**Kick-off: benchtop cartridge filling gantry**

Small labs and workshops fill cartridges with thick oil by hand syringe. It is slow, and the doses vary. We want a benchtop gantry for our catalogue that warms the oil and fills a rack of cartridges by itself. Plan for 120 a year.

**Work**
- Cartridges are 16.5 mm in diameter and 73 mm tall, open at the top, with a cavity 24 mm deep.
- It fills a rack of at least 45 with 1 mL each in under 90 s, within 2% a dose.
- The oil barely flows cold and has about 2 Pa·s at 60 °C. The machine holds at least 0.5 L.
- For customers' own trays, every filling outlet covers at least 250 x 250 mm, with at least 80 mm of height adjustment.
- Catalogue ratings: 7 kg on the table, 1 kg of extras on the head, 500 mm/s traverse.

**Place**
- It fits a space 700 mm wide, 800 mm deep and 800 mm high, hoses and moving parts included.
- Two people lift it: 40 kg at most.
- It runs indoors, gets oil drips, and is wiped with soapy water. The buyer guards the bench.

**Connections**
- 230 V mains, 350 W at most without the heating.
- Workshop air at 5 bar, through 4 mm tube.
- Our existing temperature controller feeds all heaters at 24 V through a 19-pole M16 round connector, 3 A a pole, and gives a "warm" contact.

**Safety and service**
- The emergency stop removes drive power and air pressure. Releasing it must not restart anything.
- The head must not drop when power fails.
- The user takes the dosing unit off for cleaning with ordinary hand tools.

**Cost**
We aim to sell at 6,500 euros, so parts and labour may cost 3,000. Suppliers and processes are open.

The designer's answer:

**Where the weight should move**

The head will carry a pump, its motor and heaters, which I estimate at about 6 kg, plus 1 kg of extras. If it travelled in both horizontal directions over a fixed table, the bridge and its drive would travel too. I let the table run fore and aft instead, and the head run along a fixed bridge. The price is a deeper base, and 800 mm allows it.

Both strokes are 300 mm and the lift is 100 mm. The rack has ten columns at 21 mm and five rows at 27.5 mm, so it holds 50.

**One needle or two**

A 1 mL shot costs about 0.6 s of dosing and 1.2 s of moving, plus a share of refilling: some 2.5 s. One needle needs 45 x 2.5 = 113 s, which is too slow. Two needles, 21 mm apart like the columns, fill 50 in 25 shots, or about 63 s. They share 300 - 21 = 279 mm of width.

Timed air pressure would be the cheapest way to dose, but its volume follows the oil's temperature. I choose pistons. A 9 mm bore has 63.6 mm², so 48 mm of stroke gives 3 mL a side. At 25 mm/s each side delivers 1.6 mL/s. Through a 1.6 mm needle, 31 mm long, 2 Pa·s costs 128·2·0.031·1.6e-6/(π·0.0016⁴), about 6 bar, or 39 N a piston. I allow 130 N for both with seal friction.

A 10 x 2 ball screw drives both plungers. The 1.9 N·m motor would give over 5 kN at full current, so its driver is set to a quarter: 0.475·2π·0.9/0.002 = 1,340 N in a stall, and half of that in running. One full step is 0.01 mm, or 0.6 µL. The plungers' 0.05 mm of end play adds 3 µL on reversal.

An upward stall pulls this screw down on the cap under its thrust bearings, with 650 N on each half. A 3 mm cap of 32 x 24 mm, its screws 24 mm apart, would be bent to about 340 MPa, and 6061 yields at about 270. So the cap is 28 mm square with its screws 20 mm apart both ways. That leaves an arm of 4.5 mm and 12.2 mm of metal beside the hole: 650·4.5/(12.2·3²/6), about 160 MPa. The lift has the same cap. The bearings stand 0.3 mm out of their seat, so tightening bends the cap too. Its M3 screws therefore get only 0.2 N·m, with thread locker: 0.2/(0.2·0.003), about 330 N each, or 660 N on each half. That is about the stall's own load, which then mostly relieves the seat behind the bearings and adds little to the bending.

Check valves would close slowly in thick oil. Each bore therefore gets a ground plug valve with a T-shaped passage, hardened 420 stainless with 0.02 mm of play. Its gear has 21 teeth of module 1, so the two gears mesh directly at the 21 mm spacing. A brass rack turns one and that one turns the other. A quarter turn takes 16.5 mm of a 20 mm air cylinder's stroke. Air is on the bench anyway, and this saves a fifth motor.

The oil waits in a heated pot at the rear under 1.5 bar. At the full rate the 6 mm hoses, about 0.55 m long, lose 0.55 bar. Passages, dip tubes and elbows bring that to about 1 bar.

Pump bodies, pistons and pot are 316, as they touch the oil. A 14 mm phenolic laminate keeps the bodies' heat from the aluminium behind, and its pocket houses gears and rack.

**Belts across, a screw up**

At 500 mm/s a 10 mm lead screw turns at 3,000 rev/min, where a stepper has little torque left. A 20-tooth pulley on a 3 mm belt moves 60 mm a turn and needs only 500 rev/min. A 1.2 N·m stepper holds 1.2/0.00955, or about 125 N, and I count on 60 N in motion. The table with rack and 7 kg is about 10.3 kg, so it accelerates at 5.8 m/s² and reaches full speed in 21 mm.

The cost target settles two things. Both axes use the same motor, belt, pulleys, tensioner, clamp and 12 mm rails, and neither has an encoder. Each homes on an optical sensor, and rubber buffers end the travel.

On the bridge, about 95 N hangs ahead of the rail seats; I take all of it at the pump's screw, 144 mm out. With rails 48 mm apart that is 285 N a rail, or 143 N a carriage, against a rating of 2.84 kN.

The lift gets a 12 x 10 ball screw: 300 N in running against about 67 N of weight. A screw of this lead runs backwards under load, so the motor has a power-off brake. It needs 67·0.010/2π = 0.11 N·m and holds 0.5.

**Structure and processes for 120 a year**

An 8 mm aluminium floor plate carries everything but the oil pot, whose shelf has a leg of its own. The shell is 1.2 mm steel, laser-cut, bent and powder coated, which needs no tools of its own. The bridge's posts stand outside the shell and bolt through it into blocks on the floor plate. A post bends 0.2 mm at the beam's height if it takes half the belt's 125 N as a plain cantilever.

Beam, table bed, posts and two covers are extruded sections. From solid, the beam alone would start as 92 x 72 x 434 mm, or 7.8 kg, and mostly become swarf. An extrusion isn't straight enough for rails, so the seats carry 0.6 mm of extra metal and are milled. Blocks and most plates are milled 6061. The pot is spun, since a drawing tool wouldn't pay.

**Wiring, assembly, service**

Supply, drivers, controller and air valves sit on the floor plate. Five cables climb in a conduit and cross in a drag chain to plugs beside the head. The stop button's two contacts each hold one safety relay, and the relays' contacts lie in series. Either relay cuts drivers, brake and air valves, and the dump valve vents cylinder and pot. Reset works only if both have dropped.

The table module is built on the bench and screwed to its stands. The belt follows, because it runs over those screws. Then come shell, rear panel, covers, table, posts, bridge, lift, pump and pot. The two deck halves slide in last.

To clean the pump, the user parts the plugs, two oil hoses and two air tubes, and takes out four M4 screws.

**Check against the brief**

- Rack of 45 in 90 s: 50 in about 63 s by calculation; to be tested.
- Dose within 2%: steps and play come to about 0.4%; to be tested with warm oil and the relief valves fitted.
- Area and height: the strokes give 279 x 300 mm for both needles, and 100 mm. At either end of the head's travel one oil hose is drawn across the table, and at the left end the two air tubes as well, so their clearance to the rack is to be tested. The oil hoses fall from 338 mm at the pump to 140 mm at the pot, past cartridges that reach 282 mm, so they first need a guide.
- Oil: met, about 0.6 L against 0.5. Whether its 40 W heater brings the pot to 60 °C, and how soon, is still to be worked out.
- 7 kg, 1 kg and 500 mm/s: met by calculation; the buffers at full speed are to be tested.
- Space: depth and height met, 716 mm with the pot shelf and 702 mm with the head up, of 800 each. I estimate the width at 620 of 700 mm over the hose loops at both ends of travel; as the hoses' bend is a guess, that is to be tested.
- Mass: I budgeted 32 kg, but the pieces add up to nearer 36. Cables and hoses must fit in the 4 kg left under 40; to be added up and weighed.
- Mains, air and heater connections: met; the 24 V loads add up to about 8 A, or 195 W, which at 85% efficiency takes about 230 W of the 350 from the mains. Air enters by a 4 mm union, and no heater takes over 1.7 A of a pole's 3.
- Emergency stop: provided for in the circuit; to be tested.
- Head held without power: met, 0.5 N·m against 0.11.
- Pump removal with hand tools: met, with a 3 mm hex key and a spanner.
- 3,000 euros: not costed; that takes quotes and assembly times before release.

Four weak spots stay open, the first being the worst. Safety with a blocked needle is missed: a stall can then put 1,300 N on one piston, or 20 MPa. The controller bars dosing until the oil is warm, but it can't see a plug of dirt. A joint could burst or warm oil hit someone, so before release each bore must get a relief valve back to its oil inlet, tested with a blocked needle; any leak through it comes off the dose. Its port has only 3 mm of height, between the piston's lowest point and the plug valve, so the room for it is still to be worked out, and so is its opening pressure, which must lie above the 6 bar of dosing and below what the joints bear. The model doesn't have these valves yet. Over the rack, only the controller stops the lift before the needles hit the cartridges; it needs a stop set to each tray's height. Lost steps go unnoticed until the next homing, so every rack must start with one. Covers and carriage wipers are the only seals against drips. The deck's seams lie open, the rear one right above the mains inlet, and need gaskets, then a test with soapy water.

design.py (build123d, millimetres) builds the pieces and their assembly, and ends with product, the parts list, where each made piece names the folder of its shop programs. Its other words: bodies: what moves as one, the first standing still; joins: how the copies of a body hold; joints: a tree, each at 0 in the pose drawn; after: joints that move first; stops: copies that meet at the end of a range; couples: gears, screws, belts and cables; cables: drawn only; order: each copy with the way it comes from, and how far; show: about six seconds of the product at work; slings: cloth or cord fast to two bodies; in_place: wound, tied or threaded where it sits; carries: the load of its use; yearly: how many are made in a year; spec: the ratings, loads, sizes and flows of such a product; drives: what moves each axis; tools: tool points with their payload; unit: two parts of one bought reducer or screw. Part 1 of 5:

FILE: design.py
"""Benchtop cartridge filling gantry: belt-driven table and carriage, ball-screw lift, twin heated piston pump."""
import math
from functools import cache
from typing import NamedTuple

from build123d import *


LEFT, RIGHT, FRONT, REAR, DOWN, UP = (-1, 0, 0), (1, 0, 0), (0, -1, 0), (0, 1, 0), (0, 0, -1), (0, 0, 1)
SIDES = (-1, 1)
CUT = Mode.SUBTRACT
STANDING = (Align.CENTER, Align.CENTER, Align.MIN)

# ---------------------------------------------------------------- standard sizes
PITCH = {3: 0.5, 4: 0.7, 5: 0.8, 6: 1}
CLEARANCE = {3: 3.4, 4: 4.5, 5: 5.5, 6: 6.6}  # ISO 273, medium
COUNTERBORE = {3: 6, 4: 8, 5: 10, 6: 11}
CAP_HEAD = {3: 5.5, 4: 7, 5: 8.5, 6: 10}
CAP, BUTTON, SUNK, GRUB = "ISO4762", "ISO7380", "ISO10642", "ISO4026"
CLINCH = {4: (5.4, 7.9), 5: (6.4, 8.7)}  # self-clinching nuts: hole, body
CLINCH_HOLE = CLINCH[4][0]
G18, G18_PITCH, G18_CORE = 9.73, 0.907, 8.8  # pipe thread G1/8
MOTOR_SIDE, MOTOR_HOLES, MOTOR_PILOT, MOTOR_FLANGE = 56.4, 47.14, 38.1, 5  # NEMA 23
SHAFT_D, SHAFT_L, SHAFT_FLAT = 8, 21, 3.5
PILOT_SEAT, PILOT_DEPTH = 38.2, 2
MOTOR_SOCKET, MOTOR_SOCKET_Z = (6, 18, 11), 8.5
THRUST_BEARING, THRUST_W = (8, 11.6, 15.4, 19), 6  # angular-contact 719/8: bore, shoulders, outside; width
TAIL_BEARING, TAIL_W = (6, 8.2, 10.9, 13), 5  # 686
TAIL_SEAT = TAIL_BEARING[3] - 0.01  # N7, a light press
JOURNAL_L = 2 * THRUST_W + 7.5  # the pair of bearings and their lock nut
CAP_GAP = 0.3  # the thrust bearings stand so far out of their seat, so that the cap clamps and preloads the pair
LEAD_HOLE, GROMMET_L = 4.5, 10  # for the sensors' leads
SENSOR_HOLES, SENSOR_BASE, SENSOR_FORK, FLAG_D = 19, 4, 5.5, 3
GATE_T, GATE_HALF, GATE_EARS, GATE_FOOT = 6, 6.5, 7.5, 12  # its flat kind: thickness, half width; ears and foot under the beam
DOWEL_PRESS, DOWEL_SLIP = 0.02, 0.02  # the undersize and the oversize reamer for m6 dowels
BLOCK_DOWEL, RAIL_PIN, RAIL_STOP = (3, 12), (3, 8), 1.5  # a rail lies against pins or a shoulder of this height
FLAG_SEAT = FLAG_D - DOWEL_PRESS
BUFFER_D, BUFFER_H, BUFFER_STUD = 15, 10, 8
BREAK, LEAD_IN, RELIEF = 0.3, 0.5, 2  # edge break, chamfer at the mouth of a seat, groove behind a thread


class Guide(NamedTuple):
    """A miniature profile rail and its carriage."""
    width: float
    height: float
    pitch: float
    seat: float
    top: float
    gap: float
    car_width: float
    car_length: float
    along: float
    across: float
    thread_depth: float


RAIL_12 = Guide(12, 8, 25, 3.5, 13, 3, 27, 34.7, 15, 20, 3.5)
RAIL_12_LONG = RAIL_12._replace(car_length=45.4, along=20)
RAIL_9 = Guide(9, 6.5, 20, 3, 10, 2, 20, 39.9, 16, 15, 3)  # long carriage, 18.6 N m in pitch


class BallScrew(NamedTuple):
    """A rolled ball screw and its flanged nut."""
    d: float
    lead: float
    nut_d: float
    nut_l: float
    flange_d: float
    flange_t: float
    flats: float
    circle: float
    angle: float

    @property
    def holes(self):
        a = math.radians(self.angle)
        return grid(self.circle / 2 * math.cos(a), self.circle / 2 * math.sin(a))


LIFT_SCREW = BallScrew(12, 10, 24, 40, 40, 10, 30, 32, 45)
DOSE_SCREW = BallScrew(10, 2, 18, 28, 35, 5, 22, 27, 30)


class Screws(NamedTuple):
    """Like screws of one joint: where their heads bear, the way they point, and what they clamp before the thread."""
    kind: str
    d: int
    length: float
    way: tuple
    grip: float
    seats: list

    @property
    def mouths(self):
        return [Vector(point) + Vector(self.way) * self.grip for point in self.seats]


class Dowels(NamedTuple):
    """Like pins of one joint: where they leave the piece that they are pressed into, the way they point, how far they stand out, and the wall that their hole goes through."""
    d: int
    length: float
    way: tuple
    proud: float
    wall: float
    seats: list
    behind: bool = False  # driven in from the far face, once the other piece is in its place


def moved(screws, place):
    """The same screws or pins in another frame."""
    way = tuple(round(v) for v in (Rot(*place.orientation) * Pos(*screws.way)).position)
    return screws._replace(way=way, seats=[tuple((place * Pos(*point)).position) for point in screws.seats])


def grid(a, b):
    return [(i * a, j * b) for i in SIDES for j in SIDES]


def row(count, pitch, middle=0):
    return [middle + (k - (count - 1) / 2) * pitch for k in range(count)]


def rail_holes(guide, length, middle=0):
    return row(int((length - 10) // guide.pitch) + 1, guide.pitch, middle)


def both(half):
    return -half, half


def at(origin, z_dir, x_dir=None):
    return Location(Plane(origin=origin, x_dir=x_dir or ((0, 1, 0) if z_dir[0] else (1, 0, 0)), z_dir=z_dir))


# ---------------------------------------------------------------- base (x right, y to the rear from the deck's seam, z from the bench)
SHEET = 1.2  # bent to an inside radius of one thickness
BASE_HALF, BASE_REAR, DECK_Z = 218, 450, 140
INNER_HALF = BASE_HALF - SHEET
FOOT_H, FOOT_D, FOOT_PLACES = 15, 30, [(s * 180, y) for s in SIDES for y in (-60, 420)]
CHASSIS_T = 8
FLOOR = FOOT_H + CHASSIS_T
LIP, SLOPE, SLOPE_L = 27, 52, 118
NOSE_Y, NOSE_Z = -LIP - SLOPE_L * math.cos(math.radians(SLOPE)), DECK_Z - SLOPE_L * math.sin(math.radians(SLOPE))
CHASSIS_Y = (-97, 448)
FLANGE_X, FLANGE_Y = 196, (-24, 447)  # the side panels' top flange
REAR_FLANGE_Y, REAR_FLANGE_Z = 428, (24, 134)
DECK_SLOT, DECK_SLOT_END = 49.5, 437.5  # between the two halves of the deck; a tab of the rear panel closes its end
CONSOLE = at((0, -LIP, DECK_Z), (0, -math.sin(math.radians(SLOPE)), math.cos(math.radians(SLOPE))))  # x across, y up the slope
SCREEN_AT, BEZEL, SCREEN_BODY, SCREEN_WINDOW, DISPLAY = (-120, -55), (130, 102, 5), (118, 90, 30), (119, 91), (92, 52)
SCREEN_CLAMP_Y = 28
SCREEN_LAMPS = [(x, 39) for x in row(3, 8, 40)]
RESET_AT, START_AT, STOP_AT = (18, -51), (75, -51), (140, -51)
BUTTON_D, STOP_D = 19, 16
POST_W, POST_D, POST_Y, POST_Z, POST_WALL = 27, 65, 382.5, (35, 420), 3
POST_X, POST_PORT = BASE_HALF + POST_W / 2, 24.5
POST_BLOCK_T, POST_BLOCK_TOP, POST_BLOCK_WINDOW = 20, 130, (85, 36)
POST_BLOCK_X = INNER_HALF - POST_BLOCK_T / 2
STAND_Y, STAND_T, STAND_WAY = (85, 340), 12, 60
VENT_SLOTS, VENT, KEY_WAY = [(x, -35) for x in row(23, 14)], (60, 6), 10
# electrics and air
SUPPLY_AT, SUPPLY = (-135, 245), (115, 215, 30)
DRIVER_AT, DRIVER, DRIVER_HOLES = [(132, y) for y in row(4, 48, 200)], (118, 34, 75.5), 110
CONTROLLER_AT, CONTROLLER, CONTROLLER_HOLES = (-128, 68), (150, 90, 36), (142, 70)
CHASSIS_WINDOWS = [(SUPPLY_AT, (95, 125)), (CONTROLLER_AT, (116, 70))]  # less mass; the two cases close them
BOARD_AT, BOARD, BOARD_CORNER, BOARD_HOLES, BOARD_LIFT = (130, 50), (130, 90, 1.6), 3, (120, 80), 10
VALVE_AT, DUMP_AT, VALVE, VALVE_HOLES, VALVE_PORTS = (146, 375), (176, 375), (18, 80, 27), (0, -24), (-33, -16, -8)  # ports: in, out, out
EARTH_AT, PANEL_EARTH_AT, SHELL_EARTH_AT, LUG_T = (-170, 395), (-198, 40), (322, 70), 0.8
INLET_AT, INLET_CUTOUT, INLET_HOLES = (-172, 80), (27.5, 47.5), 40  # IEC 60320 C14
CONDUIT_AT, CONDUIT_D, CONDUIT_THREAD = (-110, 103), 21.2, 25  # bore 17
X_GLAND_AT, X_GLAND_THREAD = (-145, 120), 16
HEAT_SOCKET_AT, POT_SOCKET_AT = (-120, 55), (-88, 55)  # round sockets M16
FAN_AT, FAN, FAN_HOLES = (108, 80), (60, 25), 50
AIR_AT, AIR_D = [(168, 112), (190, 112), (190, 60), (168, 60)], 12  # two to the cylinder, the supply, to the pot
# oil pot, under 1.5 bar of air
POT_Y, POT_D, POT_H, POT_RIM, POT_WALL, POT_KNUCKLE, POT_NECK = 528, 100, 90, 140, 1.5, 12, 3  # the rim stands out over the shelf, as a grip
SHELF_Z, SHELF_T, SHELF_HALF, SHELF_END, SHELF_DROP, SHELF_HOLE = 115, 2, 60, 592, 42, 105
SHELF_LEG_HALF, SHELF_LEG_Y, SHELF_TOE, PAD = 30, SHELF_END + 4, 20, (10, 3)
LID_H, LID_BOLTS, LID_RING, LID_CORD, LID_GROOVE = 8, grid(44, 44), 108, 3, (4, 2.3)
DIP_X, DIP_D, DIP_L, JACKET_Z = 30, 8, 85, (-70, -20)
UNION_D, UNION_REACH, UNION_SOCKET, UNION_ARM, UNION_H = 14, 18, 10, 24, 15  # bulkhead elbows in the lid
FILLER_AT, FILLER_D, FILLER_PITCH = (0, 26), 30, 1.5
REGULATOR_AT, RELIEF_AT, POT_PROBE_AT = (0, -33), (-25, -25), (0, -6)  # G1/8
STUD_REACH, REGULATOR_PORT, POT_PROBE_H = 6.5, (22, 0, 17), 20
POT = Pos(0, POT_Y, SHELF_Z)

BASE_FOOT_SCREWS = Screws(CAP, 5, 16, UP, 8, [(x, y, FOOT_H - 8) for x, y in FOOT_PLACES])
POST_BLOCK_SCREWS = Screws(CAP, 6, 20, UP, CHASSIS_T, [(s * POST_BLOCK_X, POST_Y + y, FOOT_H) for s in SIDES for y in row(3, 24)])
STAND_SCREWS = Screws(CAP, 5, 20, UP, CHASSIS_T, [(s * 35, y, FOOT_H) for y in STAND_Y for s in SIDES])
SUPPLY_SCREWS = Screws(CAP, 4, 12, UP, CHASSIS_T, [(SUPPLY_AT[0] + x, SUPPLY_AT[1] + y, FOOT_H) for x, y in grid(25, 75)])
DRIVER_SCREWS = Screws(CAP, 4, 10, DOWN, 3, [(x + s * DRIVER_HOLES / 2, y, FLOOR + 3) for x, y in DRIVER_AT for s in SIDES])
CONTROLLER_SCREWS = Screws(CAP, 3, 10, DOWN, 3, [(CONTROLLER_AT[0] + x, CONTROLLER_AT[1] + y, FLOOR + 3) for x, y in grid(CONTROLLER_HOLES[0] / 2, CONTROLLER_HOLES[1] / 2)])
BOARD_POSTS = Screws(CAP, 3, 6, DOWN, 0, [(BOARD_AT[0] + x, BOARD_AT[1] + y, FLOOR) for x, y in grid(BOARD_HOLES[0] / 2, BOARD_HOLES[1] / 2)])
BOARD_SCREWS = Screws(BUTTON, 3, 6, DOWN, BOARD[2], [(x, y, z + BOARD_LIFT + BOARD[2]) for x, y, z in BOARD_POSTS.seats])
VALVE_SCREWS = Screws(CAP, 3, 35, DOWN, VALVE[2], [(x, y + hole, FLOOR + VALVE[2]) for x, y in (VALVE_AT, DUMP_AT) for hole in VALVE_HOLES])
EARTH_SCREW = Screws(CAP, 4, 8, DOWN, LUG_T, [(*EARTH_AT, FLOOR + LUG_T)])
PANEL_EARTH_SCREW = Screws(BUTTON, 4, 8, FRONT, SHEET + LUG_T, [(PANEL_EARTH_AT[0], BASE_REAR, PANEL_EARTH_AT[1])])
SHELL_EARTH_SCREW = Screws(BUTTON, 4, 8, RIGHT, SHEET + LUG_T, [(-BASE_HALF, *SHELL_EARTH_AT)])
SHELL_SCREWS = {s: Screws(BUTTON, 4, 10, (-s, 0, 0), SHEET, [(s * BASE_HALF, y, FLOOR - CHASSIS_T / 2) for y in (-70, 120, 310)]) for s in SIDES}
REAR_SCREWS = {s: Screws(BUTTON, 4, 8, (-s, 0, 0), SHEET, [(s * BASE_HALF, 437, z) for z in (45, 115)]) for s in SIDES}
DECK_SCREWS = Screws(BUTTON, 4, 8, DOWN, SHEET, [(s * 205, y, DECK_Z) for s in SIDES for y in (29, 410)])
POST_SCREWS = {s: Screws(CAP, 6, 16, (-s, 0, 0), POST_WALL + SHEET, [(s * (BASE_HALF + POST_WALL), POST_Y + y, z) for y in both(12) for z in (55, 115)]) for s in SIDES}
INLET_SCREWS = Screws(BUTTON, 3, 10, FRONT, 3, [(INLET_AT[0] + s * INLET_HOLES / 2, BASE_REAR + 3, INLET_AT[1]) for s in SIDES])
FAN_SCREWS = Screws(BUTTON, 4, 10, FRONT, SHEET, [(FAN_AT[0] + x, BASE_REAR, FAN_AT[1] + z) for x, z in grid(FAN_HOLES / 2, FAN_HOLES / 2)])
SHELF_SCREWS = Screws(BUTTON, 4, 8, FRONT, SHELF_T, [(s * 50, BASE_REAR + SHELF_T, SHELF_Z - z) for s in SIDES for z in (34, 14)])
LID_SCREWS = Screws(CAP, 5, 16, DOWN, LID_H + POT_WALL, [(x, y, POT_WALL + LID_H) for x, y in LID_BOLTS])  # thumb screws, in the pot's frame

# ---------------------------------------------------------------- belt module of X and Y (x along the travel, motor at +x, z = 0 on the rails' seat)
TRAVEL, MODULE_HALF, RAIL_L, RAIL_OFFSET, CAR_OFFSET = 300, 217, 425, 24, 33
BED_FLOOR, BED_BACK, CHANNEL, PAD_OUT = -18, -26, 17, 31
DATUM_Y, SEAT_STOCK = RAIL_OFFSET + RAIL_12.width / 2, 0.6  # the rails' seats and shoulders are extruded so much too full, and milled
BELT_PITCH, BELT_W, BELT_TEETH, PULLEY_TEETH = 3, 15, 269, 20  # HTD 3M
BELT_BACK, BELT_LAND, BELT_TOOTH, BELT_Z = 0.8, 0.38, 1.15, -7.75
PULLEY_R = PULLEY_TEETH * BELT_PITCH / (2 * math.pi)
PULLEY_X = (BELT_TEETH - PULLEY_TEETH) * BELT_PITCH / 4
PULLEY_FACE, PULLEY_FLANGE, PULLEY_HUB, PULLEY_PASS = 16.5, 24, 7, 26
PULLEY_Z = BELT_Z - PULLEY_FACE / 2 - 1  # underside of the lower flange
SADDLE_Z, SADDLE_HALF = (RAIL_12.top, RAIL_12.top + 7), MODULE_HALF - TRAVEL / 2 - BUFFER_H
SADDLE_MID = sum(SADDLE_Z) / 2
ANCHOR_HALF, ANCHOR_Y, ANCHOR_JAW, ANCHOR_ROOF, ANCHOR_TIP, JAW_LEAD = 15, (-7, 14.5), 10.2, 1, -16, 1.5  # the jaw squeezes the belt's back by 0.15
WEDGE_TEETH, WEDGE_Y, WEDGE_LOW, WEDGE_ANGLE, WEDGE_DRAW, WEDGE_SLOT = 9, (-4, 1.5), -15.5, 30, 1.2, 3.6  # let down, the wedge stands WEDGE_DRAW off the belt
RAMP_Z = ANCHOR_ROOF - (WEDGE_Y[1] - WEDGE_Y[0]) / math.tan(math.radians(WEDGE_ANGLE))
TENSIONER, TENSIONER_BOSS, TENSIONER_END, TONGUE = (44, 32, 8), 10, 11, (19, 14)
TENSION_PLAY, TENSION_SHIFT, JACK_X = 10, 2, -PULLEY_X - 14  # 3 to tighten, and 7 of slack, which lets the belt over the flanges
FLAG_L, FLAG_OUT, FLAG_WAY, GATE_NOTCH, GATE_CORNER = 30, 14.5, 4.5, (16, 8), 3.2  # flag and saddle pass the sensor, even with the buffer squashed flat
MOTOR_SCREWS = Screws(CAP, 4, 12, UP, MOTOR_FLANGE, [(PULLEY_X + x, y, BED_BACK - MOTOR_FLANGE) for x, y in grid(MOTOR_HOLES / 2, MOTOR_HOLES / 2)])
RAIL_SCREWS = Screws(CAP, 3, 10, DOWN, RAIL_12.seat, [(x, s * RAIL_OFFSET, RAIL_12.seat) for s in SIDES for x in rail_holes(RAIL_12, RAIL_L)])
TENSIONER_SCREWS = Screws(CAP, 4, 16, UP, TENSIONER[2], [(-PULLEY_X + 22, y, BED_BACK - TENSIONER[2]) for y in both(9)])
JACK_PIN = Dowels(4, 16, DOWN, TENSIONER[2], BED_FLOOR - BED_BACK, [(JACK_X, 0, BED_BACK)])
JACK_SCREW = Screws(CAP, 4, 20, RIGHT, 6, [(JACK_X - JACK_PIN.d / 2 - 20, 0, BED_BACK - TENSIONER[2] / 2)])  # bears on the pin, and draws the idler out
IDLER_SCREW = Screws(BUTTON, 5, 30, DOWN, PULLEY_FACE + 2.5, [(-PULLEY_X, 0, PULLEY_Z + PULLEY_FACE + 2.5)])
PULLEY_SCREW = Screws(GRUB, 4, 4, FRONT, 0, [(PULLEY_X, SHAFT_FLAT + 4, PULLEY_Z - PULLEY_HUB / 2)])  # on the shaft's flat, with thread locker
CARRIAGES = grid(CAR_OFFSET, RAIL_OFFSET)
CAR_SCREWS = Screws(CAP, 3, 6, DOWN, 3, [(x + a, y + b, RAIL_12.top + 3) for x, y in CARRIAGES for a, b in grid(RAIL_12.along / 2, RAIL_12.across / 2)])
ANCHOR_SCREWS = Screws(SUNK, 4, 16, DOWN, SADDLE_Z[1] - SADDLE_Z[0], [(x, -3, SADDLE_Z[1]) for x in both(11)])
CLAMP_SCREWS = Screws(CAP, 3, 20, DOWN, SADDLE_Z[0] - ANCHOR_ROOF, [(x, 4.7, SADDLE_Z[0]) for x in both(4.2)])
CLAMP_WAYS = [(x, y - WEDGE_DRAW / 2) for x, y, z in CLAMP_SCREWS.seats]
BUFFERS = {s: Screws(CAP, 4, BUFFER_STUD, (-s, 0, 0), 0, [(s * SADDLE_HALF, s * RAIL_OFFSET, SADDLE_MID)]) for s in SIDES}
SENSOR_SCREWS = {s: Screws(CAP, 3, 8, (s, 0, 0), SENSOR_BASE, [(s * (MODULE_HALF - SENSOR_BASE), y, SADDLE_MID - GATE_EARS) for y in both(SENSOR_HOLES / 2)]) for s in SIDES}
X_SENSOR_WAY, Y_SENSOR_WAY = (7 - MODULE_HALF, 12), (MODULE_HALF - 6, 35)

# ---------------------------------------------------------------- Y axis, table and rack (the table's frame is the module's, moved with it)
Y_MIDDLE, TABLE_Y, Y_SEAT = 220, 196, 139
Y_MODULE = at((0, Y_MIDDLE, Y_SEAT), UP, REAR)
TABLE = Y_MODULE * Pos(TABLE_Y - Y_MIDDLE, 0, 0)
BED_HALF, BED_TOP, BED_PORT = 49, 12, (42.5, 8)
LEDGE_W, LEDGE_T, LEDGE_Z = 6, 2.5, DECK_Z - SHEET - 0.2 - Y_SEAT  # they bear the deck along its slot, with room for its coat
COVER_HALF, COVER_Z, COVER_T, COVER_PORT = 56.5, (20.7, 28), 2.5, (53, 24)
Y_CAP_T, Y_CAP_BOTTOM, Y_CAP_STEP = 4, 1.3, 2  # under the step a deck half lifts over the console and slides out to the front
LEG_Y, LEG_HALF, LEG_TOP = (58, 68), 28, 30
TABLE_PLATE, RISER, TRAY = (180, 140, 10), (176, 108, 8), (144, 194, 10)
TRAY_SKIRT, TRAY_GROOVE = 5, RISER[1] + 0.4  # the tray straddles the riser
TABLE_WINDOW, RISER_WINDOW, TRAY_POCKET, TRAY_CORNER = 90, 80, (90, 90, 7), 12  # less mass to move
RISER_Z = LEG_TOP + TABLE_PLATE[2]
TRAY_Z = RISER_Z + RISER[2]
RACK_Z = TRAY_Z + TRAY[2]
RACK_PINS, RACK_PIN, PIN_NOSE = [(0, y) for y in both(84)], (6, 20), (2, 7)  # half of each stands out, with a taper nose
RACK_PIN_HOLE, RACK_PIN_SLOT, RACK_PIN_LEAD = 6.2, 2, 1.5
RACK_PIN_SEAT, RACK_PIN_FOOT, RACK_PIN_THREAD = RACK_PIN[0] + DOWEL_SLIP, RACK_Z - RACK_PIN[1] / 2, 7  # a screw from below holds each, so that a worn pin is soon changed
RACK = TABLE * Pos(0, 0, RACK_Z) * Rot(0, 0, -90)  # x right, y to the rear
RACK_SIZE, RACK_BASE_T, RACK_TOP_T, STANDOFF_L = (248, 172), 12, 8, 62
RACK_TOP_Z = RACK_BASE_T + STANDOFF_L
COLUMNS, ROWS, RACK_HOLE = row(10, 21), row(5, 27.5), 17.5
FOAM, FOAM_HOLE = (212, 134, 15), 16.6  # one block 30 thick, glued from two sheets
CORNER_POSTS, MIDDLE_POSTS, CORNER_D, MIDDLE_D = grid(106.5, 78), [(0, y) for y in both(78)], 11, 7
RACK_FOOT_D, RACK_FOOT_H, STANDOFF_THREAD = 16, 7, (4, 9)
CARTRIDGE_D, CARTRIDGE_L = 16.5, 73
CARTRIDGES = {"Yellow": [(2, 0), (2, 4), (3, 4), (5, 4)], "Magenta": [(4, 0), (0, 3), (9, 4), (8, 1), (9, 2)], "Orange": [(6, 0), (3, 3)], "Blue": [(7, 0), (8, 0), (4, 1), (1, 4), (8, 4)],
              "Green": [(3, 1), (1, 2)], "Grey": [(4, 2), (4, 4)], "Red": [(7, 2), (0, 4)], "Purple": [(6, 3)]}  # column, row
BED_SCREWS = Screws(BUTTON, 5, 16, DOWN, BED_FLOOR - BED_BACK - 3, [(y - Y_MIDDLE, s * 10, BED_FLOOR - 3) for y in STAND_Y for s in SIDES])
BED_CAP_SCREWS = {s: Screws(BUTTON, 4, 10, (-s, 0, 0), Y_CAP_T, [(s * (MODULE_HALF + Y_CAP_T), y, BED_PORT[1]) for y in both(BED_PORT[0])]) for s in SIDES}
COVER_CAP_SCREWS = {s: Screws(BUTTON, 3, 10, (-s, 0, 0), Y_CAP_T, [(s * (MODULE_HALF + Y_CAP_T), y, COVER_PORT[1]) for y in both(COVER_PORT[0])]) for s in SIDES}
TABLE_SCREWS = Screws(CAP, 4, 12, DOWN, 5, [(x, y, LEG_TOP + 5) for x, y in grid(18, sum(LEG_Y) / 2)])
RISER_SCREWS = Screws(BUTTON, 4, 16, DOWN, RISER[2], [(x, y, TRAY_Z) for x, y in grid(82, 42)])
TRAY_SCREWS = Screws(SUNK, 4, 16, DOWN, TRAY[2], [(x, y, RACK_Z) for x, y in grid(55, 35)])
RACK_PIN_SCREWS = Screws(SUNK, 3, 10, UP, RACK_PIN_FOOT - TRAY_Z + TRAY_SKIRT, [(x, y, TRAY_Z - TRAY_SKIRT) for x, y in RACK_PINS])
RACK_TOP_SCREWS = Screws(BUTTON, 4, 16, DOWN, RACK_TOP_T, [(x, y, RACK_TOP_Z + RACK_TOP_T) for x, y in CORNER_POSTS + MIDDLE_POSTS])
RACK_FOOT_SCREWS = Screws(BUTTON, 4, 25, UP, RACK_BASE_T + 4, [(x, y, -4) for x, y in CORNER_POSTS])
RACK_BASE_SCREWS = Screws(BUTTON, 4, 20, UP, RACK_BASE_T, [(x, y, 0) for x, y in MIDDLE_POSTS])

# ---------------------------------------------------------------- bridge (the module's frame: x to the left, y down, z to the front)
HEAD_X, X_SEAT, BEAM_HALF = 42, 389, 46
BEAM_Z = POST_Z[1] + BEAM_HALF
X_MODULE = at((0, X_SEAT, BEAM_Z), FRONT, LEFT)
CARRIAGE = X_MODULE * Pos(-HEAD_X, 0, 0)
BEAM_WALL, BEAM_FRONT, BEAM_PORTS = 4, 46, [(s * 36, z) for s in SIDES for z in (-20, -5)]
BRIDGE_HALF, END_CAP_T, SLOT_END = BASE_HALF + POST_W, 3, 234
FACE_Z, FACE_HALF, FACE_FLAT, FACE_T, FACE_GROOVES = 49, 35, 28, 3, row(5, 4.5, 2)
WING, WING_HALF, WING_TOP = (35.5, 41.5), 47, 51
END_SCREWS = {s: Screws(CAP, 4, 20, (-s, 0, 0), 10, [(s * (MODULE_HALF + 10), y, z) for y, z in BEAM_PORTS]) for s in SIDES}
BRIDGE_SCREWS = Screws(CAP, 6, 50, REAR, 36, [(s * POST_X, BEAM_HALF - 36, X_SEAT - POST_Y + z) for s in SIDES for z in (0, POST_PORT)])
END_CAP_SCREWS = Screws(SUNK, 3, 10, REAR, END_CAP_T, [(s * POST_X, -BEAM_HALF - END_CAP_T, z) for s in SIDES for z in (-12.5, 19)])
FACE_SCREWS = Screws(BUTTON, 3, 10, DOWN, FACE_T, [(x, y, FACE_Z) for x, y in grid(240, 21.5)])
# drag chain (machine frame)
CHAIN_Y, CHAIN_W, CHAIN_H, CHAIN_WALL, CHAIN_R, CHAIN_LINKS_IN_BEND = 386, 38, 23, 3, 46, 5
CHAIN_FIXED_X, CHAIN_BEND_X, CHAIN_MOVING_X, CHAIN_PITCH = -122, 193, HEAD_X + 20, 28
CHAIN_Z = BEAM_Z + BEAM_HALF
CHAIN_TOP = CHAIN_Z + 2 * CHAIN_R + CHAIN_H
CLIP_FOOT, CLIP_FLOOR = 5, 2.5  # two clips hold the conduit, behind the end block and at the chain
CLIPS = (at((-POST_X, X_SEAT - BED_BACK, 442), REAR), at((CHAIN_FIXED_X - 12, CHAIN_Y, CHAIN_Z), UP, REAR))
CLIP_SCREW = Screws(BUTTON, 4, 8, DOWN, CLIP_FLOOR, [(0, 0, CLIP_FLOOR)])
CHAIN_FOOT_SCREWS = Screws(BUTTON, 4, 8, DOWN, CHAIN_WALL, [(CHAIN_FIXED_X + x, CHAIN_Y, CHAIN_Z + CHAIN_WALL) for x in (8, 20)])
CHAIN_HEAD_SCREWS = Screws(BUTTON, 4, 8, DOWN, 2, [(CHAIN_MOVING_X + x, CHAIN_Y, CHAIN_TOP + 2) for x in (8, 20)])

# ---------------------------------------------------------------- Z axis (origin on the screw's axis, at the foot)
LIFT_Y, LIFT_Z = 311, 368
LIFT = Pos(HEAD_X, LIFT_Y, LIFT_Z)
LIFT_UP, LIFT_DOWN = 20, 80
Z_HALF, Z_BASE_Y, Z_BASE_TOP, Z_BLOCK_FRONT, Z_BLOCK_T = 47, (17, 27), 230, -20, 12
Z_RAIL_X, Z_RAIL_L, Z_RAIL_MID = 30, 150, 102
Z_SADDLE_HALF, Z_SADDLE_Y, Z_SADDLE_Z, Z_TONGUE = 51, (-29, Z_BASE_Y[0] - RAIL_12.top), (102, 163), (16, 15.5)
Z_SADDLE_MID, Z_NUT_SEAT = sum(Z_SADDLE_Z) / 2, Z_SADDLE_Z[0] + 6
Z_SHOULDER = Z_SADDLE_Z[1] + BUFFER_H + LIFT_UP
Z_THRUST = Z_SHOULDER - 2  # the face of the bearings' boss
Z_MOTOR_PLATE_Y, Z_MOTOR_Z = (-28.5, 33), 240
Z_BUFFER_AT, Z_FLAG_L, Z_FLAG_IN = (38, -12), 28, 10
Z_HEAD_ROOM = 4.5  # pockets in the foot block: the heads of the nut's screws dip into them while the lower buffer gives
SENSOR_X, SENSOR_NOTCH = -26, (14, 7)
BEARING_CAP, BEARING_CAP_HOLES = (28, 28, 3), grid(10, 10)  # wide beside its hole and with its screws close in, as it bears the pump's upward stall
SLIDE_HALF, SLIDE_Y, SLIDE_Z, SLIDE_CORNER, SLIDE_HOLE_X = 58.5, (-37, Z_SADDLE_Y[0]), (57, 172), 9, 46
SLIDE_SPARE_HOLES = [(144, 6), (133, 3.3), (123, 3.3), (100, 3.3)]
BRACKET_T, BRACKET_Z, BRACKET_ARM, BRACKET_EAR = 2, (217, CHAIN_TOP + 2 - LIFT_Z), (20, 97), (80, 217, 258)
EAR_SOCKETS = [(-Z_HALF, y, z) for z in (247, 227) for y in (50, 70)]  # GX12: two heaters, the head's signals, the pump motor
WING_SCREWS = Screws(CAP, 3, 12, REAR, 5, [(x, Z_BASE_Y[1] - 5, BEAM_Z - LIFT_Z + s * sum(WING) / 2) for s in SIDES for x in row(4, 13)])  # between the rails, and clear of the carriages' counterbores
Z_RAIL_SCREWS = Screws(CAP, 3, 10, REAR, RAIL_12.seat, [(s * Z_RAIL_X, Z_BASE_Y[0] - RAIL_12.seat, z) for s in SIDES for z in rail_holes(RAIL_12, Z_RAIL_L, Z_RAIL_MID)])
Z_FOOT_SCREWS = Screws(CAP, 4, 16, FRONT, 5.5, [(x, Z_BASE_Y[0] + 5.5, Z_BLOCK_T / 2) for x in both(36)])
Z_TOP_SCREWS = Z_FOOT_SCREWS._replace(seats=[(x, y, Z_SHOULDER + z) for x, y, z in Z_FOOT_SCREWS.seats])
Z_CAP_SCREWS = Screws(SUNK, 3, 10, UP, BEARING_CAP[2] + CAP_GAP, [(x, y, Z_THRUST - CAP_GAP - BEARING_CAP[2]) for x, y in BEARING_CAP_HOLES])
Z_PLATE_SCREWS = Screws(CAP, 4, 16, DOWN, 5, [(x, sum(Z_BASE_Y) / 2, Z_BASE_TOP + 5) for x in both(39)])
Z_MOTOR_SCREWS = Screws(CAP, 4, 12, DOWN, MOTOR_FLANGE, [(x, y, Z_MOTOR_Z + MOTOR_FLANGE) for x, y in grid(MOTOR_HOLES / 2, MOTOR_HOLES / 2)])
Z_CAR_SCREWS = Screws(CAP, 3, 10, REAR, 7, [(s * Z_RAIL_X + x, Z_SADDLE_Y[1] - 7, Z_SADDLE_MID + z) for s in SIDES for x, z in grid(RAIL_12_LONG.across / 2, RAIL_12_LONG.along / 2)])
Z_NUT_SCREWS = Screws(CAP, 4, 16, UP, LIFT_SCREW.flange_t, [(x, y, Z_NUT_SEAT - LIFT_SCREW.flange_t) for x, y in LIFT_SCREW.holes])
Z_BUFFERS = {s: Screws(CAP, 4, BUFFER_STUD, (0, 0, -s), 0, [(*Z_BUFFER_AT, Z_SADDLE_Z[s > 0])]) for s in SIDES}
Z_SENSOR_SCREWS = Screws(CAP, 3, 10, REAR, SENSOR_BASE, [(SENSOR_X + s * SENSOR_HOLES / 2, Z_BLOCK_FRONT - SENSOR_BASE, Z_SHOULDER + Z_BLOCK_T / 2) for s in SIDES])
SLIDE_SCREWS = Screws(CAP, 4, 12, REAR, 3.5, [(s * SLIDE_HOLE_X, SLIDE_Y[1] - 3.5, z) for s in SIDES for z in (110, 155)])
BRACKET_SCREWS = Screws(BUTTON, 4, 10, FRONT, BRACKET_T, [(x, Z_MOTOR_PLATE_Y[1] + BRACKET_T, (Z_BASE_TOP + Z_MOTOR_Z) / 2) for x in both(12)])
Z_FOOT_DOWELS = Dowels(*BLOCK_DOWEL, FRONT, 5, Z_BASE_Y[1] - Z_BASE_Y[0], [(x, Z_BASE_Y[0], Z_BLOCK_T / 2) for x in both(24)])
Z_TOP_DOWELS = Z_FOOT_DOWELS._replace(seats=[(x, y, Z_SHOULDER + z) for x, y, z in Z_FOOT_DOWELS.seats], behind=True)
Z_PLATE_DOWELS = Dowels(*BLOCK_DOWEL, UP, 5, 0, [(x, sum(Z_BASE_Y) / 2, Z_BASE_TOP) for x in both(30.5)])
Z_RAIL_PINS = Dowels(*RAIL_PIN, FRONT, RAIL_STOP, Z_FOOT_DOWELS.wall, [(x, Z_BASE_Y[0], Z_RAIL_MID + z) for x, z in grid(Z_RAIL_X + (RAIL_12.width + RAIL_PIN[0]) / 2, 62.5)])

# ---------------------------------------------------------------- pump (origin on its screw's axis, level with the underside of the head)
PUMP_Y, PUMP_Z = 245, 315
PUMP = Pos(HEAD_X, PUMP_Y, PUMP_Z)
DOSE_UP, DOSE_DOWN = 1, 47
PLATE_X, PLATE_Y, PLATE_Z, PLATE_TAIL = (-40, 48), (21, 29), (8, 276), (22, 42)
SHELF_FRONT, MOTOR_SHELF_REAR, PUMP_MOTOR_Z, PUMP_MOTOR_L, TIE_Z = -30, 31, 285, 82, (35, 60)
BEARING_SHELF_Z, PUMP_SHOULDER = (238, 247), 233
TAIL_SHELF_Z, TAIL_SHELF_FRONT, CHEEK_W, CHEEK_BOTTOM = (109, 119), -9, 14, 94
PUMP_RAIL_X, PUMP_RAIL_L, PUMP_RAIL_MID, PUMP_CAR_Z = 23, 115, 178.5, 188.5
PUSH_X, PUSH_Y, PUSH_Z = (-35, 43), (-30, PLATE_Y[0] - RAIL_9.top), (200, 218)
APRON_X, APRON_T, APRON_BOTTOM = (11.5, 35), 5.5, 177
PUMP_FLAG_L, PUMP_FLAG_IN = 36, 10
BODY_X, BODY_Y, BODY_H, HEATER_COVER_T = (1, 33), (-29, 7), 93, 10
PISTON_X, PISTON_Y, ROD_D = 10.5, -16, 6
BORE_D, BORE_FLOOR, PISTON_L, PISTON_GROOVE, RING_CORD, RING_GROOVE, RING_Z = 9, 32, 7, 6.5, 1.5, 2, 1.8
BAND_GROOVE, BAND_Z = 7, 4.5  # the PTFE band keeps the piston's lands off the bore
PISTON_Z, PISTON_D, PISTON_STUD, STUD_L, STUD_NECK = BORE_FLOOR + DOSE_DOWN, BORE_D - 0.3, 4, 8, 3
SHOULDER, ROD_WASHER, ROD_FLOAT, ROD_END_PLAY = (4, 10, 7), (3.2, 7, 0.5), 0.3, 0.05  # each plunger floats sideways on a shoulder screw: shoulder, its length, head
ROD_L, ROD_THREADS = PUSH_Z[0] - ROD_WASHER[2] - PISTON_Z - PISTON_L, ((PISTON_STUD, STUD_L + 0.5), (3, 7.5))  # below and above: size, reach
GLAND_OD, GLAND_H, GLAND_FLATS, GLAND_FLAT_L, GLAND_THREAD, GLAND_BORE = 13, 25, 11, 8, 11, 6.5
GLAND_BUSH, WEEP_D, WEEP_Z = (6.05, 8, 10), 1.5, 4  # the weep hole also vents the room above the piston
GLAND_IN = BODY_H - PISTON_Z - PISTON_L - DOSE_UP
BORE_MOUTH, BORE_LEAD, BORE_LEAD_ANGLE = BODY_H - GLAND_IN - 2.5, 0.35, 30  # the ring passes the thread untouched and enters by a cone
VALVE_Z, ROTOR_D, ROTOR_PLAY, ROTOR_TIP, ROTOR_GROOVE, ROTOR_RING_Y, PASSAGE = 23, 12, 0.02, -30.5, 9.5, 1, 3.2  # a ground plug in a honed bore, open at both ends, so that the oil gives no thrust
NOSE_RING_SEAT, NOSE_POCKET, ROTOR_NECK, ROTOR_PIP = 14.5, 12.5, 11.4, (3, 0.5)
MARK_D, MARK_DEPTH, MARK_R = 1.5, 0.8, (4, 9.5)  # timing marks on rotor and body, in line while the cylinder is at rest
GEAR_MODULE, GEAR_TEETH, BACKLASH, GEAR_Y, NARROW_GEAR_END, ROTOR_STUB = 1, 21, 0.12, (7.5, 20.3), 13.5, 8
VALVE_STROKE = math.pi * GEAR_MODULE * GEAR_TEETH / 4
RACK_BAR_X, RACK_BAR_Y, RACK_BAR_TOP, RACK_GAPS = (-10.5, 68), (15, 20.5), 44, range(-7, 3)
RACK_LINE = VALVE_Z + GEAR_MODULE * GEAR_TEETH / 2
HEAT_BREAK_Z, GEAR_ROOM, RACK_PLAY, RACK_WAY_CORNER = (6, 92), 25, 0.1, 3.2  # the heat break houses gears and rack, and catches what drops from them
RACK_WAY = (RACK_BAR_X[0] - 4.5, BODY_X[1] + 10), (RACK_BAR_Y[0] - 2 * RACK_PLAY, PLATE_Y[0]), (RACK_LINE - GEAR_MODULE - RACK_PLAY, RACK_BAR_TOP + RACK_PLAY)
HEATER_AT, HEATER_D, HEATER_L, PROBE_X, PROBE_D, PROBE_L, HEATER_SCREW_Z, PROBE_SCREW_Z = (14, -33), 6, 40, 23.5, 3, 18, 59, 82
COVER_SPARE_HOLES = [(6.5, 36), (6.5, 8)]
NEEDLE_L, PORT_DEPTH = 25, 8
VALVE_BRACKET_X, VALVE_BRACKET_Y, VALVE_BRACKET_Z, VALVE_FOOT = (33.5, 69), (-1, 5), (36, 91), (47.5, 50)
VALVE_BRACKET_HOLES = [(x, z, 3.4) for x in (51, 60) for z in (40, 87)] + [(x, 63, 5.5) for x in (43, 55)]
CYLINDER_X, CYLINDER_Y, CYLINDER_Z, AIR_PORTS = (48, 105), (5, 20), (45, 87), [(x, 10) for x in (55, 66)]
AIR_FITTING_L = 20  # each throttles the air that leaves its port; straight, as the rack runs close behind
CYLINDER_AXIS, CYLINDER_ROOM, CYLINDER_LUG, CYLINDER_STROKE, ADJUSTER_L = (12.5, 66), 68, 6, 20, 20  # the adjuster ends the stroke at a quarter turn of the valves
CYLINDER_END, ADJUSTER_X = CYLINDER_ROOM + CYLINDER_LUG + CYLINDER_STROKE, CYLINDER_ROOM + CYLINDER_LUG + VALVE_STROKE + ADJUSTER_L
SLIDE_TABLE_Y, SLIDE_TABLE_Z = (20.5, 26), (49, 83)
LINK_X, LINK_T, LINK_Z, LINK_HOLES = (50, 68), 5, (33, 60), (54.5, 63)
LEAD_BLOCK_X, LEAD_BLOCK_Z, LEAD_WAY, PUMP_SENSOR_WAY = (PLATE_X[1], 67), (91, 118), (60, 19), (-34, -20)
PUMP_SCREWS = Screws(CAP, 4, 10, REAR, 3.5, [(x, PLATE_Y[1] - 3.5, z) for x in both(34) for z in (128, 163)])
PUMP_RAIL_SCREWS = Screws(CAP, 3, 10, REAR, RAIL_9.seat, [(s * PUMP_RAIL_X, PLATE_Y[0] - RAIL_9.seat, z) for s in SIDES for z in rail_holes(RAIL_9, PUMP_RAIL_L, PUMP_RAIL_MID)])
TAIL_SHELF_SCREWS = Screws(CAP, 4, 12, FRONT, 3.5, [(x, PLATE_Y[0] + 3.5, sum(TAIL_SHELF_Z) / 2) for x in (-30, 34)])
BEARING_SHELF_SCREWS = Screws(CAP, 4, 12, FRONT, 3.5, [(x, PLATE_Y[0] + 3.5, sum(BEARING_SHELF_Z) / 2) for x in (-33, -20, 20, 41)])
MOTOR_SHELF_SCREWS = Screws(CAP, 4, 12, DOWN, 4.5, [(x, sum(PLATE_Y) / 2, PLATE_Z[1] + 4.5) for x in (-34, 41)])
PUMP_CAP_SCREWS = Screws(SUNK, 3, 10, UP, BEARING_CAP[2] + CAP_GAP, [(x, y, PUMP_SHOULDER - CAP_GAP - BEARING_CAP[2]) for x, y in BEARING_CAP_HOLES])
PUMP_MOTOR_SCREWS = Screws(CAP, 4, 12, DOWN, MOTOR_FLANGE, [(x, y, PUMP_MOTOR_Z + MOTOR_FLANGE) for x, y in grid(MOTOR_HOLES / 2, MOTOR_HOLES / 2)])
PUMP_SENSOR_SCREWS = Screws(CAP, 3, 10, REAR, SENSOR_BASE, [(SENSOR_X + s * SENSOR_HOLES / 2, SHELF_FRONT - SENSOR_BASE, sum(BEARING_SHELF_Z) / 2) for s in SIDES])
PUSH_SCREWS = Screws(BUTTON, 3, 8, REAR, APRON_T, [(s * PUMP_RAIL_X + x, PUSH_Y[1] - APRON_T, PUMP_CAR_Z + z) for s in SIDES for x, z in grid(RAIL_9.across / 2, RAIL_9.along / 2)])
PUMP_NUT_SCREWS = Screws(CAP, 4, 12, DOWN, DOSE_SCREW.flange_t, [(x, y, PUSH_Z[1] + DOSE_SCREW.flange_t) for x, y in DOSE_SCREW.holes])
BODY_SCREWS = Screws(CAP, 4, 50, REAR, PLATE_Y[0] - BODY_Y[0] - 8, [(x, BODY_Y[0] + 8, z) for x in both(21) for z in (54, 82)])  # under the heater covers
COVER_SCREWS = Screws(CAP, 3, 10, REAR, 6, [(s * x, BODY_Y[0] - 6, z) for s in SIDES for x in (5.5, 29) for z in (46, 88)])
HEATER_SCREWS = Screws(GRUB, 3, 3, REAR, 0, [(s * HEATER_AT[0], HEATER_AT[1] - HEATER_D / 2 - 3, HEATER_SCREW_Z) for s in SIDES])
PROBE_SCREWS = Screws(GRUB, 3, 3, REAR, 0, [(s * PROBE_X, HEATER_AT[1] - PROBE_D / 2 - 3, PROBE_SCREW_Z) for s in SIDES])
VALVE_BRACKET_SCREWS = Screws(CAP, 4, 12, FRONT, 3.5, [(40.5, PLATE_Y[0] + 3.5, z) for z in (55, 84)])
CYLINDER_SCREWS = Screws(CAP, 3, 8, REAR, 2.5, [(x, CYLINDER_Y[0] - 2.5, z) for x in (52, 60) for z in (54, 73)])
RACK_BAR_SCREWS = Screws(SUNK, 3, 10, REAR, RACK_BAR_Y[1] - RACK_BAR_Y[0], [(x, RACK_BAR_Y[0], 38.5) for x in LINK_HOLES])
LINK_SCREWS = Screws(CAP, 3, 10, FRONT, LINK_T, [(x, SLIDE_TABLE_Y[1] + LINK_T, 55) for x in LINK_HOLES])
LEAD_BLOCK_SCREWS = Screws(CAP, 3, 20, LEFT, 14, [(LEAD_BLOCK_X[0] + 14, sum(PLATE_Y) / 2, z) for z in (96, 113)])
# pins that line up bearings, motor, rails and pump bodies
TAIL_SHELF_DOWELS = Dowels(*BLOCK_DOWEL, FRONT, 5, PLATE_Y[1] - PLATE_Y[0], [(x, PLATE_Y[0], sum(TAIL_SHELF_Z) / 2) for x in both(20)])
BEARING_SHELF_DOWELS = TAIL_SHELF_DOWELS._replace(seats=[(x, PLATE_Y[0], sum(BEARING_SHELF_Z) / 2) for x in (-10, 30)], behind=True)
MOTOR_SHELF_DOWELS = Dowels(*BLOCK_DOWEL, UP, 5, 0, [(x, sum(PLATE_Y) / 2, PLATE_Z[1]) for x in both(14)])
PUMP_RAIL_PINS = Dowels(*RAIL_PIN, FRONT, RAIL_STOP, TAIL_SHELF_DOWELS.wall, [(x, PLATE_Y[0], PUMP_RAIL_MID + z) for x, z in grid(PUMP_RAIL_X + (RAIL_9.width + RAIL_PIN[0]) / 2, 40)])
BODY_DOWELS = Dowels(4, 28, FRONT, 20, TAIL_SHELF_DOWELS.wall, [(x, PLATE_Y[0], z) for x in both(8) for z in (50, 86)])


# ---------------------------------------------------------------- features
def block(x, y, z, mode=Mode.ADD):
    """A box between two values on each axis."""
    (x0, x1), (y0, y1), (z0, z1) = sorted(x), sorted(y), sorted(z)
    with Locations((x0, y0, z0)):
        Box(x1 - x0, y1 - y0, z1 - z0, align=Align.MIN, mode=mode)


def rounds(starts, way, d, length, mode=Mode.ADD):
    with Locations(*[at(start, tuple(way)) for start in starts]):
        Cylinder(d / 2, length, align=STANDING, mode=mode)


def drill(starts, way, d, depth):
    rounds(starts, way, d, depth, CUT)


def seat(starts, way, d, depth, lead=LEAD_IN, angle=45):
    """A bore that takes a fit, with its lead-in."""
    drill(starts, way, d, depth)
    with Locations(*[at(start, tuple(way)) for start in starts]):
        Cone(d / 2 + lead, d / 2, lead / math.tan(math.radians(angle)), align=STANDING, mode=CUT)


def clearance_holes(screws, counterbore=0, depth=None):
    """Holes for the shanks, with countersinks, or counterbores that reach so far above the heads' seats."""
    drill(screws.seats, screws.way, CLEARANCE[screws.d], depth or screws.grip)
    if screws.kind == SUNK:
        with Locations(*[at(point, screws.way) for point in screws.seats]):
            Cone(1.12 * screws.d, screws.d / 2, 0.62 * screws.d, align=STANDING, mode=CUT)
    elif counterbore:
        drill(screws.seats, -Vector(screws.way), COUNTERBORE[screws.d], counterbore)


def tapped_holes(screws, through=0):
    """Threads through a wall of that thickness, or blind: 1.5 pitches past the tip, on a core hole 2 pitches deeper."""
    pitch = PITCH[screws.d]
    depth = through or screws.length - screws.grip + 1.5 * pitch
    drill(screws.mouths, screws.way, screws.d, depth)
    if not through:
        drill(screws.mouths, screws.way, screws.d - pitch, depth + 2 * pitch)


def pressed_holes(dowels):
    """Reamed under size, with the lead-in where the pins go in."""
    way, depth = Vector(dowels.way), dowels.wall or dowels.length - dowels.proud + 1
    mouths = [Vector(point) - way * depth * dowels.behind for point in dowels.seats]
    seat(mouths, way if dowels.behind else -way, dowels.d - DOWEL_PRESS, depth, BREAK)


def slip_holes(dowels, through=0, beyond=0):
    """Reamed over size, in a piece that lies so far beyond the pins' holder."""
    way = Vector(dowels.way)
    seat([Vector(point) + way * beyond for point in dowels.seats], way, dowels.d + DOWEL_SLIP, through or dowels.proud - beyond + 1, BREAK)


def outline(points, plane=Plane.XY, holes=()):
    with BuildSketch(plane) as sketch:
        Polygon(*points, align=None)
        for hole in holes:
            Polygon(*hole, align=None, mode=CUT)
    return sketch.sketch


def mirrored(points):
    """A whole outline from its right half."""
    return points + [(-a, b) for a, b in reversed(points)]


def bent(points, thickness, plane):
    """The section of a bent sheet from its middle line."""
    with BuildSketch(plane) as sketch:
        with BuildLine():
            FilletPolyline(*points, radius=1.5 * thickness)
        trace(line_width=thickness)
    return sketch.sketch


def turned(points, mode=Mode.ADD):
    """A body of revolution about z from (radius, z) corners."""
    revolve(outline(points, Plane.XZ), Axis.Z, mode=mode)


def groove(inside, outside, z):
    """A turned groove between two diameters."""
    turned([(inside / 2, z[0]), (outside / 2, z[0]), (outside / 2, z[1]), (inside / 2, z[1])], CUT)


def hexagon(flats, z, mode=Mode.ADD):
    with BuildSketch(Plane.XY.offset(z[0])) as sketch:
        RegularPolygon(flats / 2, 6, major_radius=False)
    extrude(sketch.sketch, z[1] - z[0], mode=mode)


def plate(size, z=0, corner=2):
    with BuildSketch(Plane.XY.offset(z)) as sketch:
        RectangleRounded(size[0], size[1], corner)
    extrude(sketch.sketch, size[2])


def edges_at(part, axis, where):
    """The straight edges along an axis whose middles pass a test."""
    return [edge for edge in part.edges().filter_by(axis) if where(edge.center())]


def near(a, b):
    return abs(a - b) < 1e-3

# ---------------------------------------------------------------- base
def make_chassis_plate():
    with BuildPart() as chassis:
        block(both(INNER_HALF), CHASSIS_Y, (FOOT_H, FLOOR))
        fillet(chassis.edges().filter_by(Axis.Z), 4)
        with BuildSketch(Plane.XY.offset(FOOT_H)):
            with Locations(*VENT_SLOTS):
                SlotOverall(VENT[0], VENT[1] + 2, rotation=90)
            for middle, size in CHASSIS_WINDOWS:
                with Locations(middle):
                    RectangleRounded(*size, 8)
        extrude(amount=CHASSIS_T, mode=CUT)
        for screws in (POST_BLOCK_SCREWS, STAND_SCREWS, SUPPLY_SCREWS):
            clearance_holes(screws)
        for screws in (BASE_FOOT_SCREWS, DRIVER_SCREWS, CONTROLLER_SCREWS, BOARD_POSTS, VALVE_SCREWS, EARTH_SCREW):
            tapped_holes(screws, CHASSIS_T)
        for screws in SHELL_SCREWS.values():
            tapped_holes(screws)
        for screws in (TENSIONER_SCREWS, MOTOR_SCREWS):  # a long key reaches the Y drive from below
            drill([(x, y, FOOT_H) for x, y, z in moved(screws, Y_MODULE).seats], UP, KEY_WAY, CHASSIS_T)
    return chassis.part


def make_post_block():
    with BuildPart() as post_block:
        block((INNER_HALF - POST_BLOCK_T, INNER_HALF), row(2, POST_D, POST_Y), (FLOOR, POST_BLOCK_TOP))
        drill([(INNER_HALF, POST_Y, POST_BLOCK_WINDOW[0])], LEFT, POST_BLOCK_WINDOW[1], POST_BLOCK_T)  # less mass
        tapped_holes(POST_SCREWS[1], POST_BLOCK_T)
        tapped_holes(POST_BLOCK_SCREWS)
    return post_block.part


def make_bed_stand():
    top = Y_SEAT + BED_BACK
    with BuildPart() as stand:
        block(both(BED_HALF), row(2, STAND_T, STAND_Y[0]), (FLOOR, top))
        drill([(0, STAND_Y[0] - STAND_T / 2, (FLOOR + top) / 2 - 5)], REAR, STAND_WAY, STAND_T)  # cable way
        tapped_holes(STAND_SCREWS)
        tapped_holes(moved(BED_SCREWS, Y_MODULE))
    return stand.part


def make_right_side_panel():
    top, inset = DECK_Z - SHEET, SHEET / math.sin(math.radians(SLOPE))
    shoulder = top - 2 * SHEET  # where the flange's bend begins

    def slope_y(z):
        return inset - LIP - (DECK_Z - z) / math.tan(math.radians(SLOPE))

    knee = NOSE_Z - SHEET * math.tan(math.radians(90 - SLOPE) / 2)
    with BuildPart() as side:
        web = [(NOSE_Y + SHEET, FOOT_H), (BASE_REAR, FOOT_H), (BASE_REAR, shoulder - 1), (slope_y(shoulder - 1), shoulder - 1), (slope_y(knee + 1), knee + 1), (NOSE_Y + SHEET, knee - 1)]
        extrude(outline(web, Plane.YZ.offset(INNER_HALF)), SHEET, dir=RIGHT)
        middle = BASE_HALF - SHEET / 2
        extrude(bent([(middle, shoulder - 5), (middle, top - SHEET / 2), (FLANGE_X, top - SHEET / 2)], SHEET, Plane.XZ.offset(-FLANGE_Y[0])), FLANGE_Y[1] - FLANGE_Y[0], dir=REAR)
        for screws in (SHELL_SCREWS[1], REAR_SCREWS[1], POST_SCREWS[1]):
            clearance_holes(screws)
        drill(DECK_SCREWS.mouths, DOWN, CLINCH_HOLE, SHEET)
    return side.part


def make_left_side_panel():
    with BuildPart() as side:
        add(mirror(make_right_side_panel(), Plane.YZ, mode=Mode.PRIVATE))
        clearance_holes(SHELL_EARTH_SCREW)
    return side.part


def make_console():
    half = SHEET / 2
    lip, nose = half * math.tan(math.radians(SLOPE) / 2), half * math.tan(math.radians(90 - SLOPE) / 2)
    with BuildPart() as console:
        middle = [(-0.3, DECK_Z - half), (lip - LIP, DECK_Z - half), (NOSE_Y + half, NOSE_Z - nose), (NOSE_Y + half, FOOT_H)]
        extrude(bent(middle, SHEET, Plane.YZ), BASE_HALF, both=True)
        with BuildSketch(Plane(CONSOLE)):
            with Locations(SCREEN_AT):
                RectangleRounded(*SCREEN_WINDOW, 1)
            with Locations(RESET_AT, START_AT):
                Circle(BUTTON_D / 2 + 0.2)
            with Locations(STOP_AT):
                Circle(STOP_D / 2 + 0.2)
        extrude(amount=-SHEET, mode=CUT)
    return console.part


def make_rear_panel():
    x, y = INNER_HALF - SHEET / 2, BASE_REAR - SHEET / 2
    with BuildPart() as panel:
        extrude(bent([(-x, REAR_FLANGE_Y), (-x, y), (x, y), (x, REAR_FLANGE_Y)], SHEET, Plane.XY.offset(REAR_FLANGE_Z[0])), REAR_FLANGE_Z[1] - REAR_FLANGE_Z[0], dir=UP)
        block(both(INNER_HALF - 3 * SHEET), (BASE_REAR - SHEET, BASE_REAR), (FOOT_H, DECK_Z - SHEET))
        tab, root, top = DECK_SLOT - 0.5, DECK_Z - 4, DECK_Z - SHEET / 2
        block(both(tab + 1.5), (BASE_REAR - SHEET, BASE_REAR), (root, DECK_Z), CUT)  # bend reliefs
        extrude(bent([(y, root - 2), (y, top), (DECK_SLOT_END, top)], SHEET, Plane.YZ), tab, both=True)
        with BuildSketch(Plane.XZ.offset(-BASE_REAR)):
            with Locations(INLET_AT):
                RectangleRounded(*INLET_CUTOUT, 1.5)
            with Locations(CONDUIT_AT):
                Circle(CONDUIT_THREAD / 2 + 0.2)
            with Locations(HEAT_SOCKET_AT, POT_SOCKET_AT, X_GLAND_AT):
                Circle(X_GLAND_THREAD / 2 + 0.2)
            with Locations(*AIR_AT):
                Circle(AIR_D / 2 + 0.2)
            for z in row(7, 7):  # fan grille
                with Locations((FAN_AT[0], FAN_AT[1] + z)):
                    SlotOverall(2 * round(math.sqrt(28 ** 2 - z ** 2)), 4.5)
        extrude(amount=SHEET, mode=CUT)
        clearance_holes(FAN_SCREWS)
        clearance_holes(PANEL_EARTH_SCREW)
        drill(INLET_SCREWS.mouths, FRONT, CLEARANCE[3], SHEET)
        for screws in (SHELF_SCREWS, *REAR_SCREWS.values()):
            drill(screws.mouths, screws.way, CLINCH_HOLE, SHEET)
    return panel.part


def make_deck():
    """The right half; turned over, it is the left one."""
    with BuildPart() as deck:
        block((DECK_SLOT, BASE_HALF), (0, BASE_REAR), (DECK_Z - SHEET, DECK_Z))
        fillet(deck.edges().filter_by(Axis.Z), 1)
        clearance_holes(DECK_SCREWS)
    return deck.part


def post_section():
    """Extruded post: two cells, three screw bosses, and a groove near each edge of the wide faces."""
    w, d, boss = POST_W / 2, POST_D / 2, 5
    side = [(w - 1, -d), (w, 1 - d), *[(w - step, y + e) for y in both(d - 7) for step, e in ((0, -1), (0.8, -0.4), (0.8, 0.4), (0, 1))], (w, d - 1), (w - 1, d)]
    cell = mirrored([(boss, boss), (boss, POST_WALL / 2), (w - POST_WALL, POST_WALL / 2), (w - POST_WALL, d - POST_WALL), (boss, d - POST_WALL), (boss, POST_PORT - boss)])
    return mirrored(side), [cell, [(-x, -y) for x, y in cell]]


def make_post():
    shape, cells = post_section()
    place = Pos(POST_X, POST_Y, POST_Z[0]).inverse()
    with BuildPart() as post:
        extrude(outline(shape, holes=cells), POST_Z[1] - POST_Z[0], dir=UP)
        clearance_holes(moved(POST_SCREWS[1], place), POST_W)
        top = [(0, y, POST_Z[1] - POST_Z[0] + BRIDGE_SCREWS.grip) for y in row(3, POST_PORT)]
        tapped_holes(BRIDGE_SCREWS._replace(way=DOWN, seats=top))
    return post.part


def make_pot_shelf():
    half = SHELF_T / 2
    with BuildPart() as shelf:
        extrude(bent([(BASE_REAR + half, SHELF_Z - SHELF_DROP), (BASE_REAR + half, SHELF_Z - half), (SHELF_END, SHELF_Z - half)], SHELF_T, Plane.YZ), SHELF_HALF, both=True)
        fillet(shelf.edges().filter_by(Axis.Z).group_by(Axis.Y)[-1], 20)
        leg = [(SHELF_END - 5, SHELF_Z - half), (SHELF_LEG_Y, SHELF_Z - half), (SHELF_LEG_Y, PAD[1] + half), (SHELF_LEG_Y + SHELF_TOE, PAD[1] + half)]
        extrude(bent(leg, SHELF_T, Plane.YZ), SHELF_LEG_HALF, both=True)
        drill([(0, POT_Y, SHELF_Z)], DOWN, SHELF_HOLE, SHELF_T)
        drill(moved(LID_SCREWS, POT).mouths, DOWN, CLINCH[LID_SCREWS.d][0], SHELF_T)
        clearance_holes(SHELF_SCREWS)
    return shelf.part
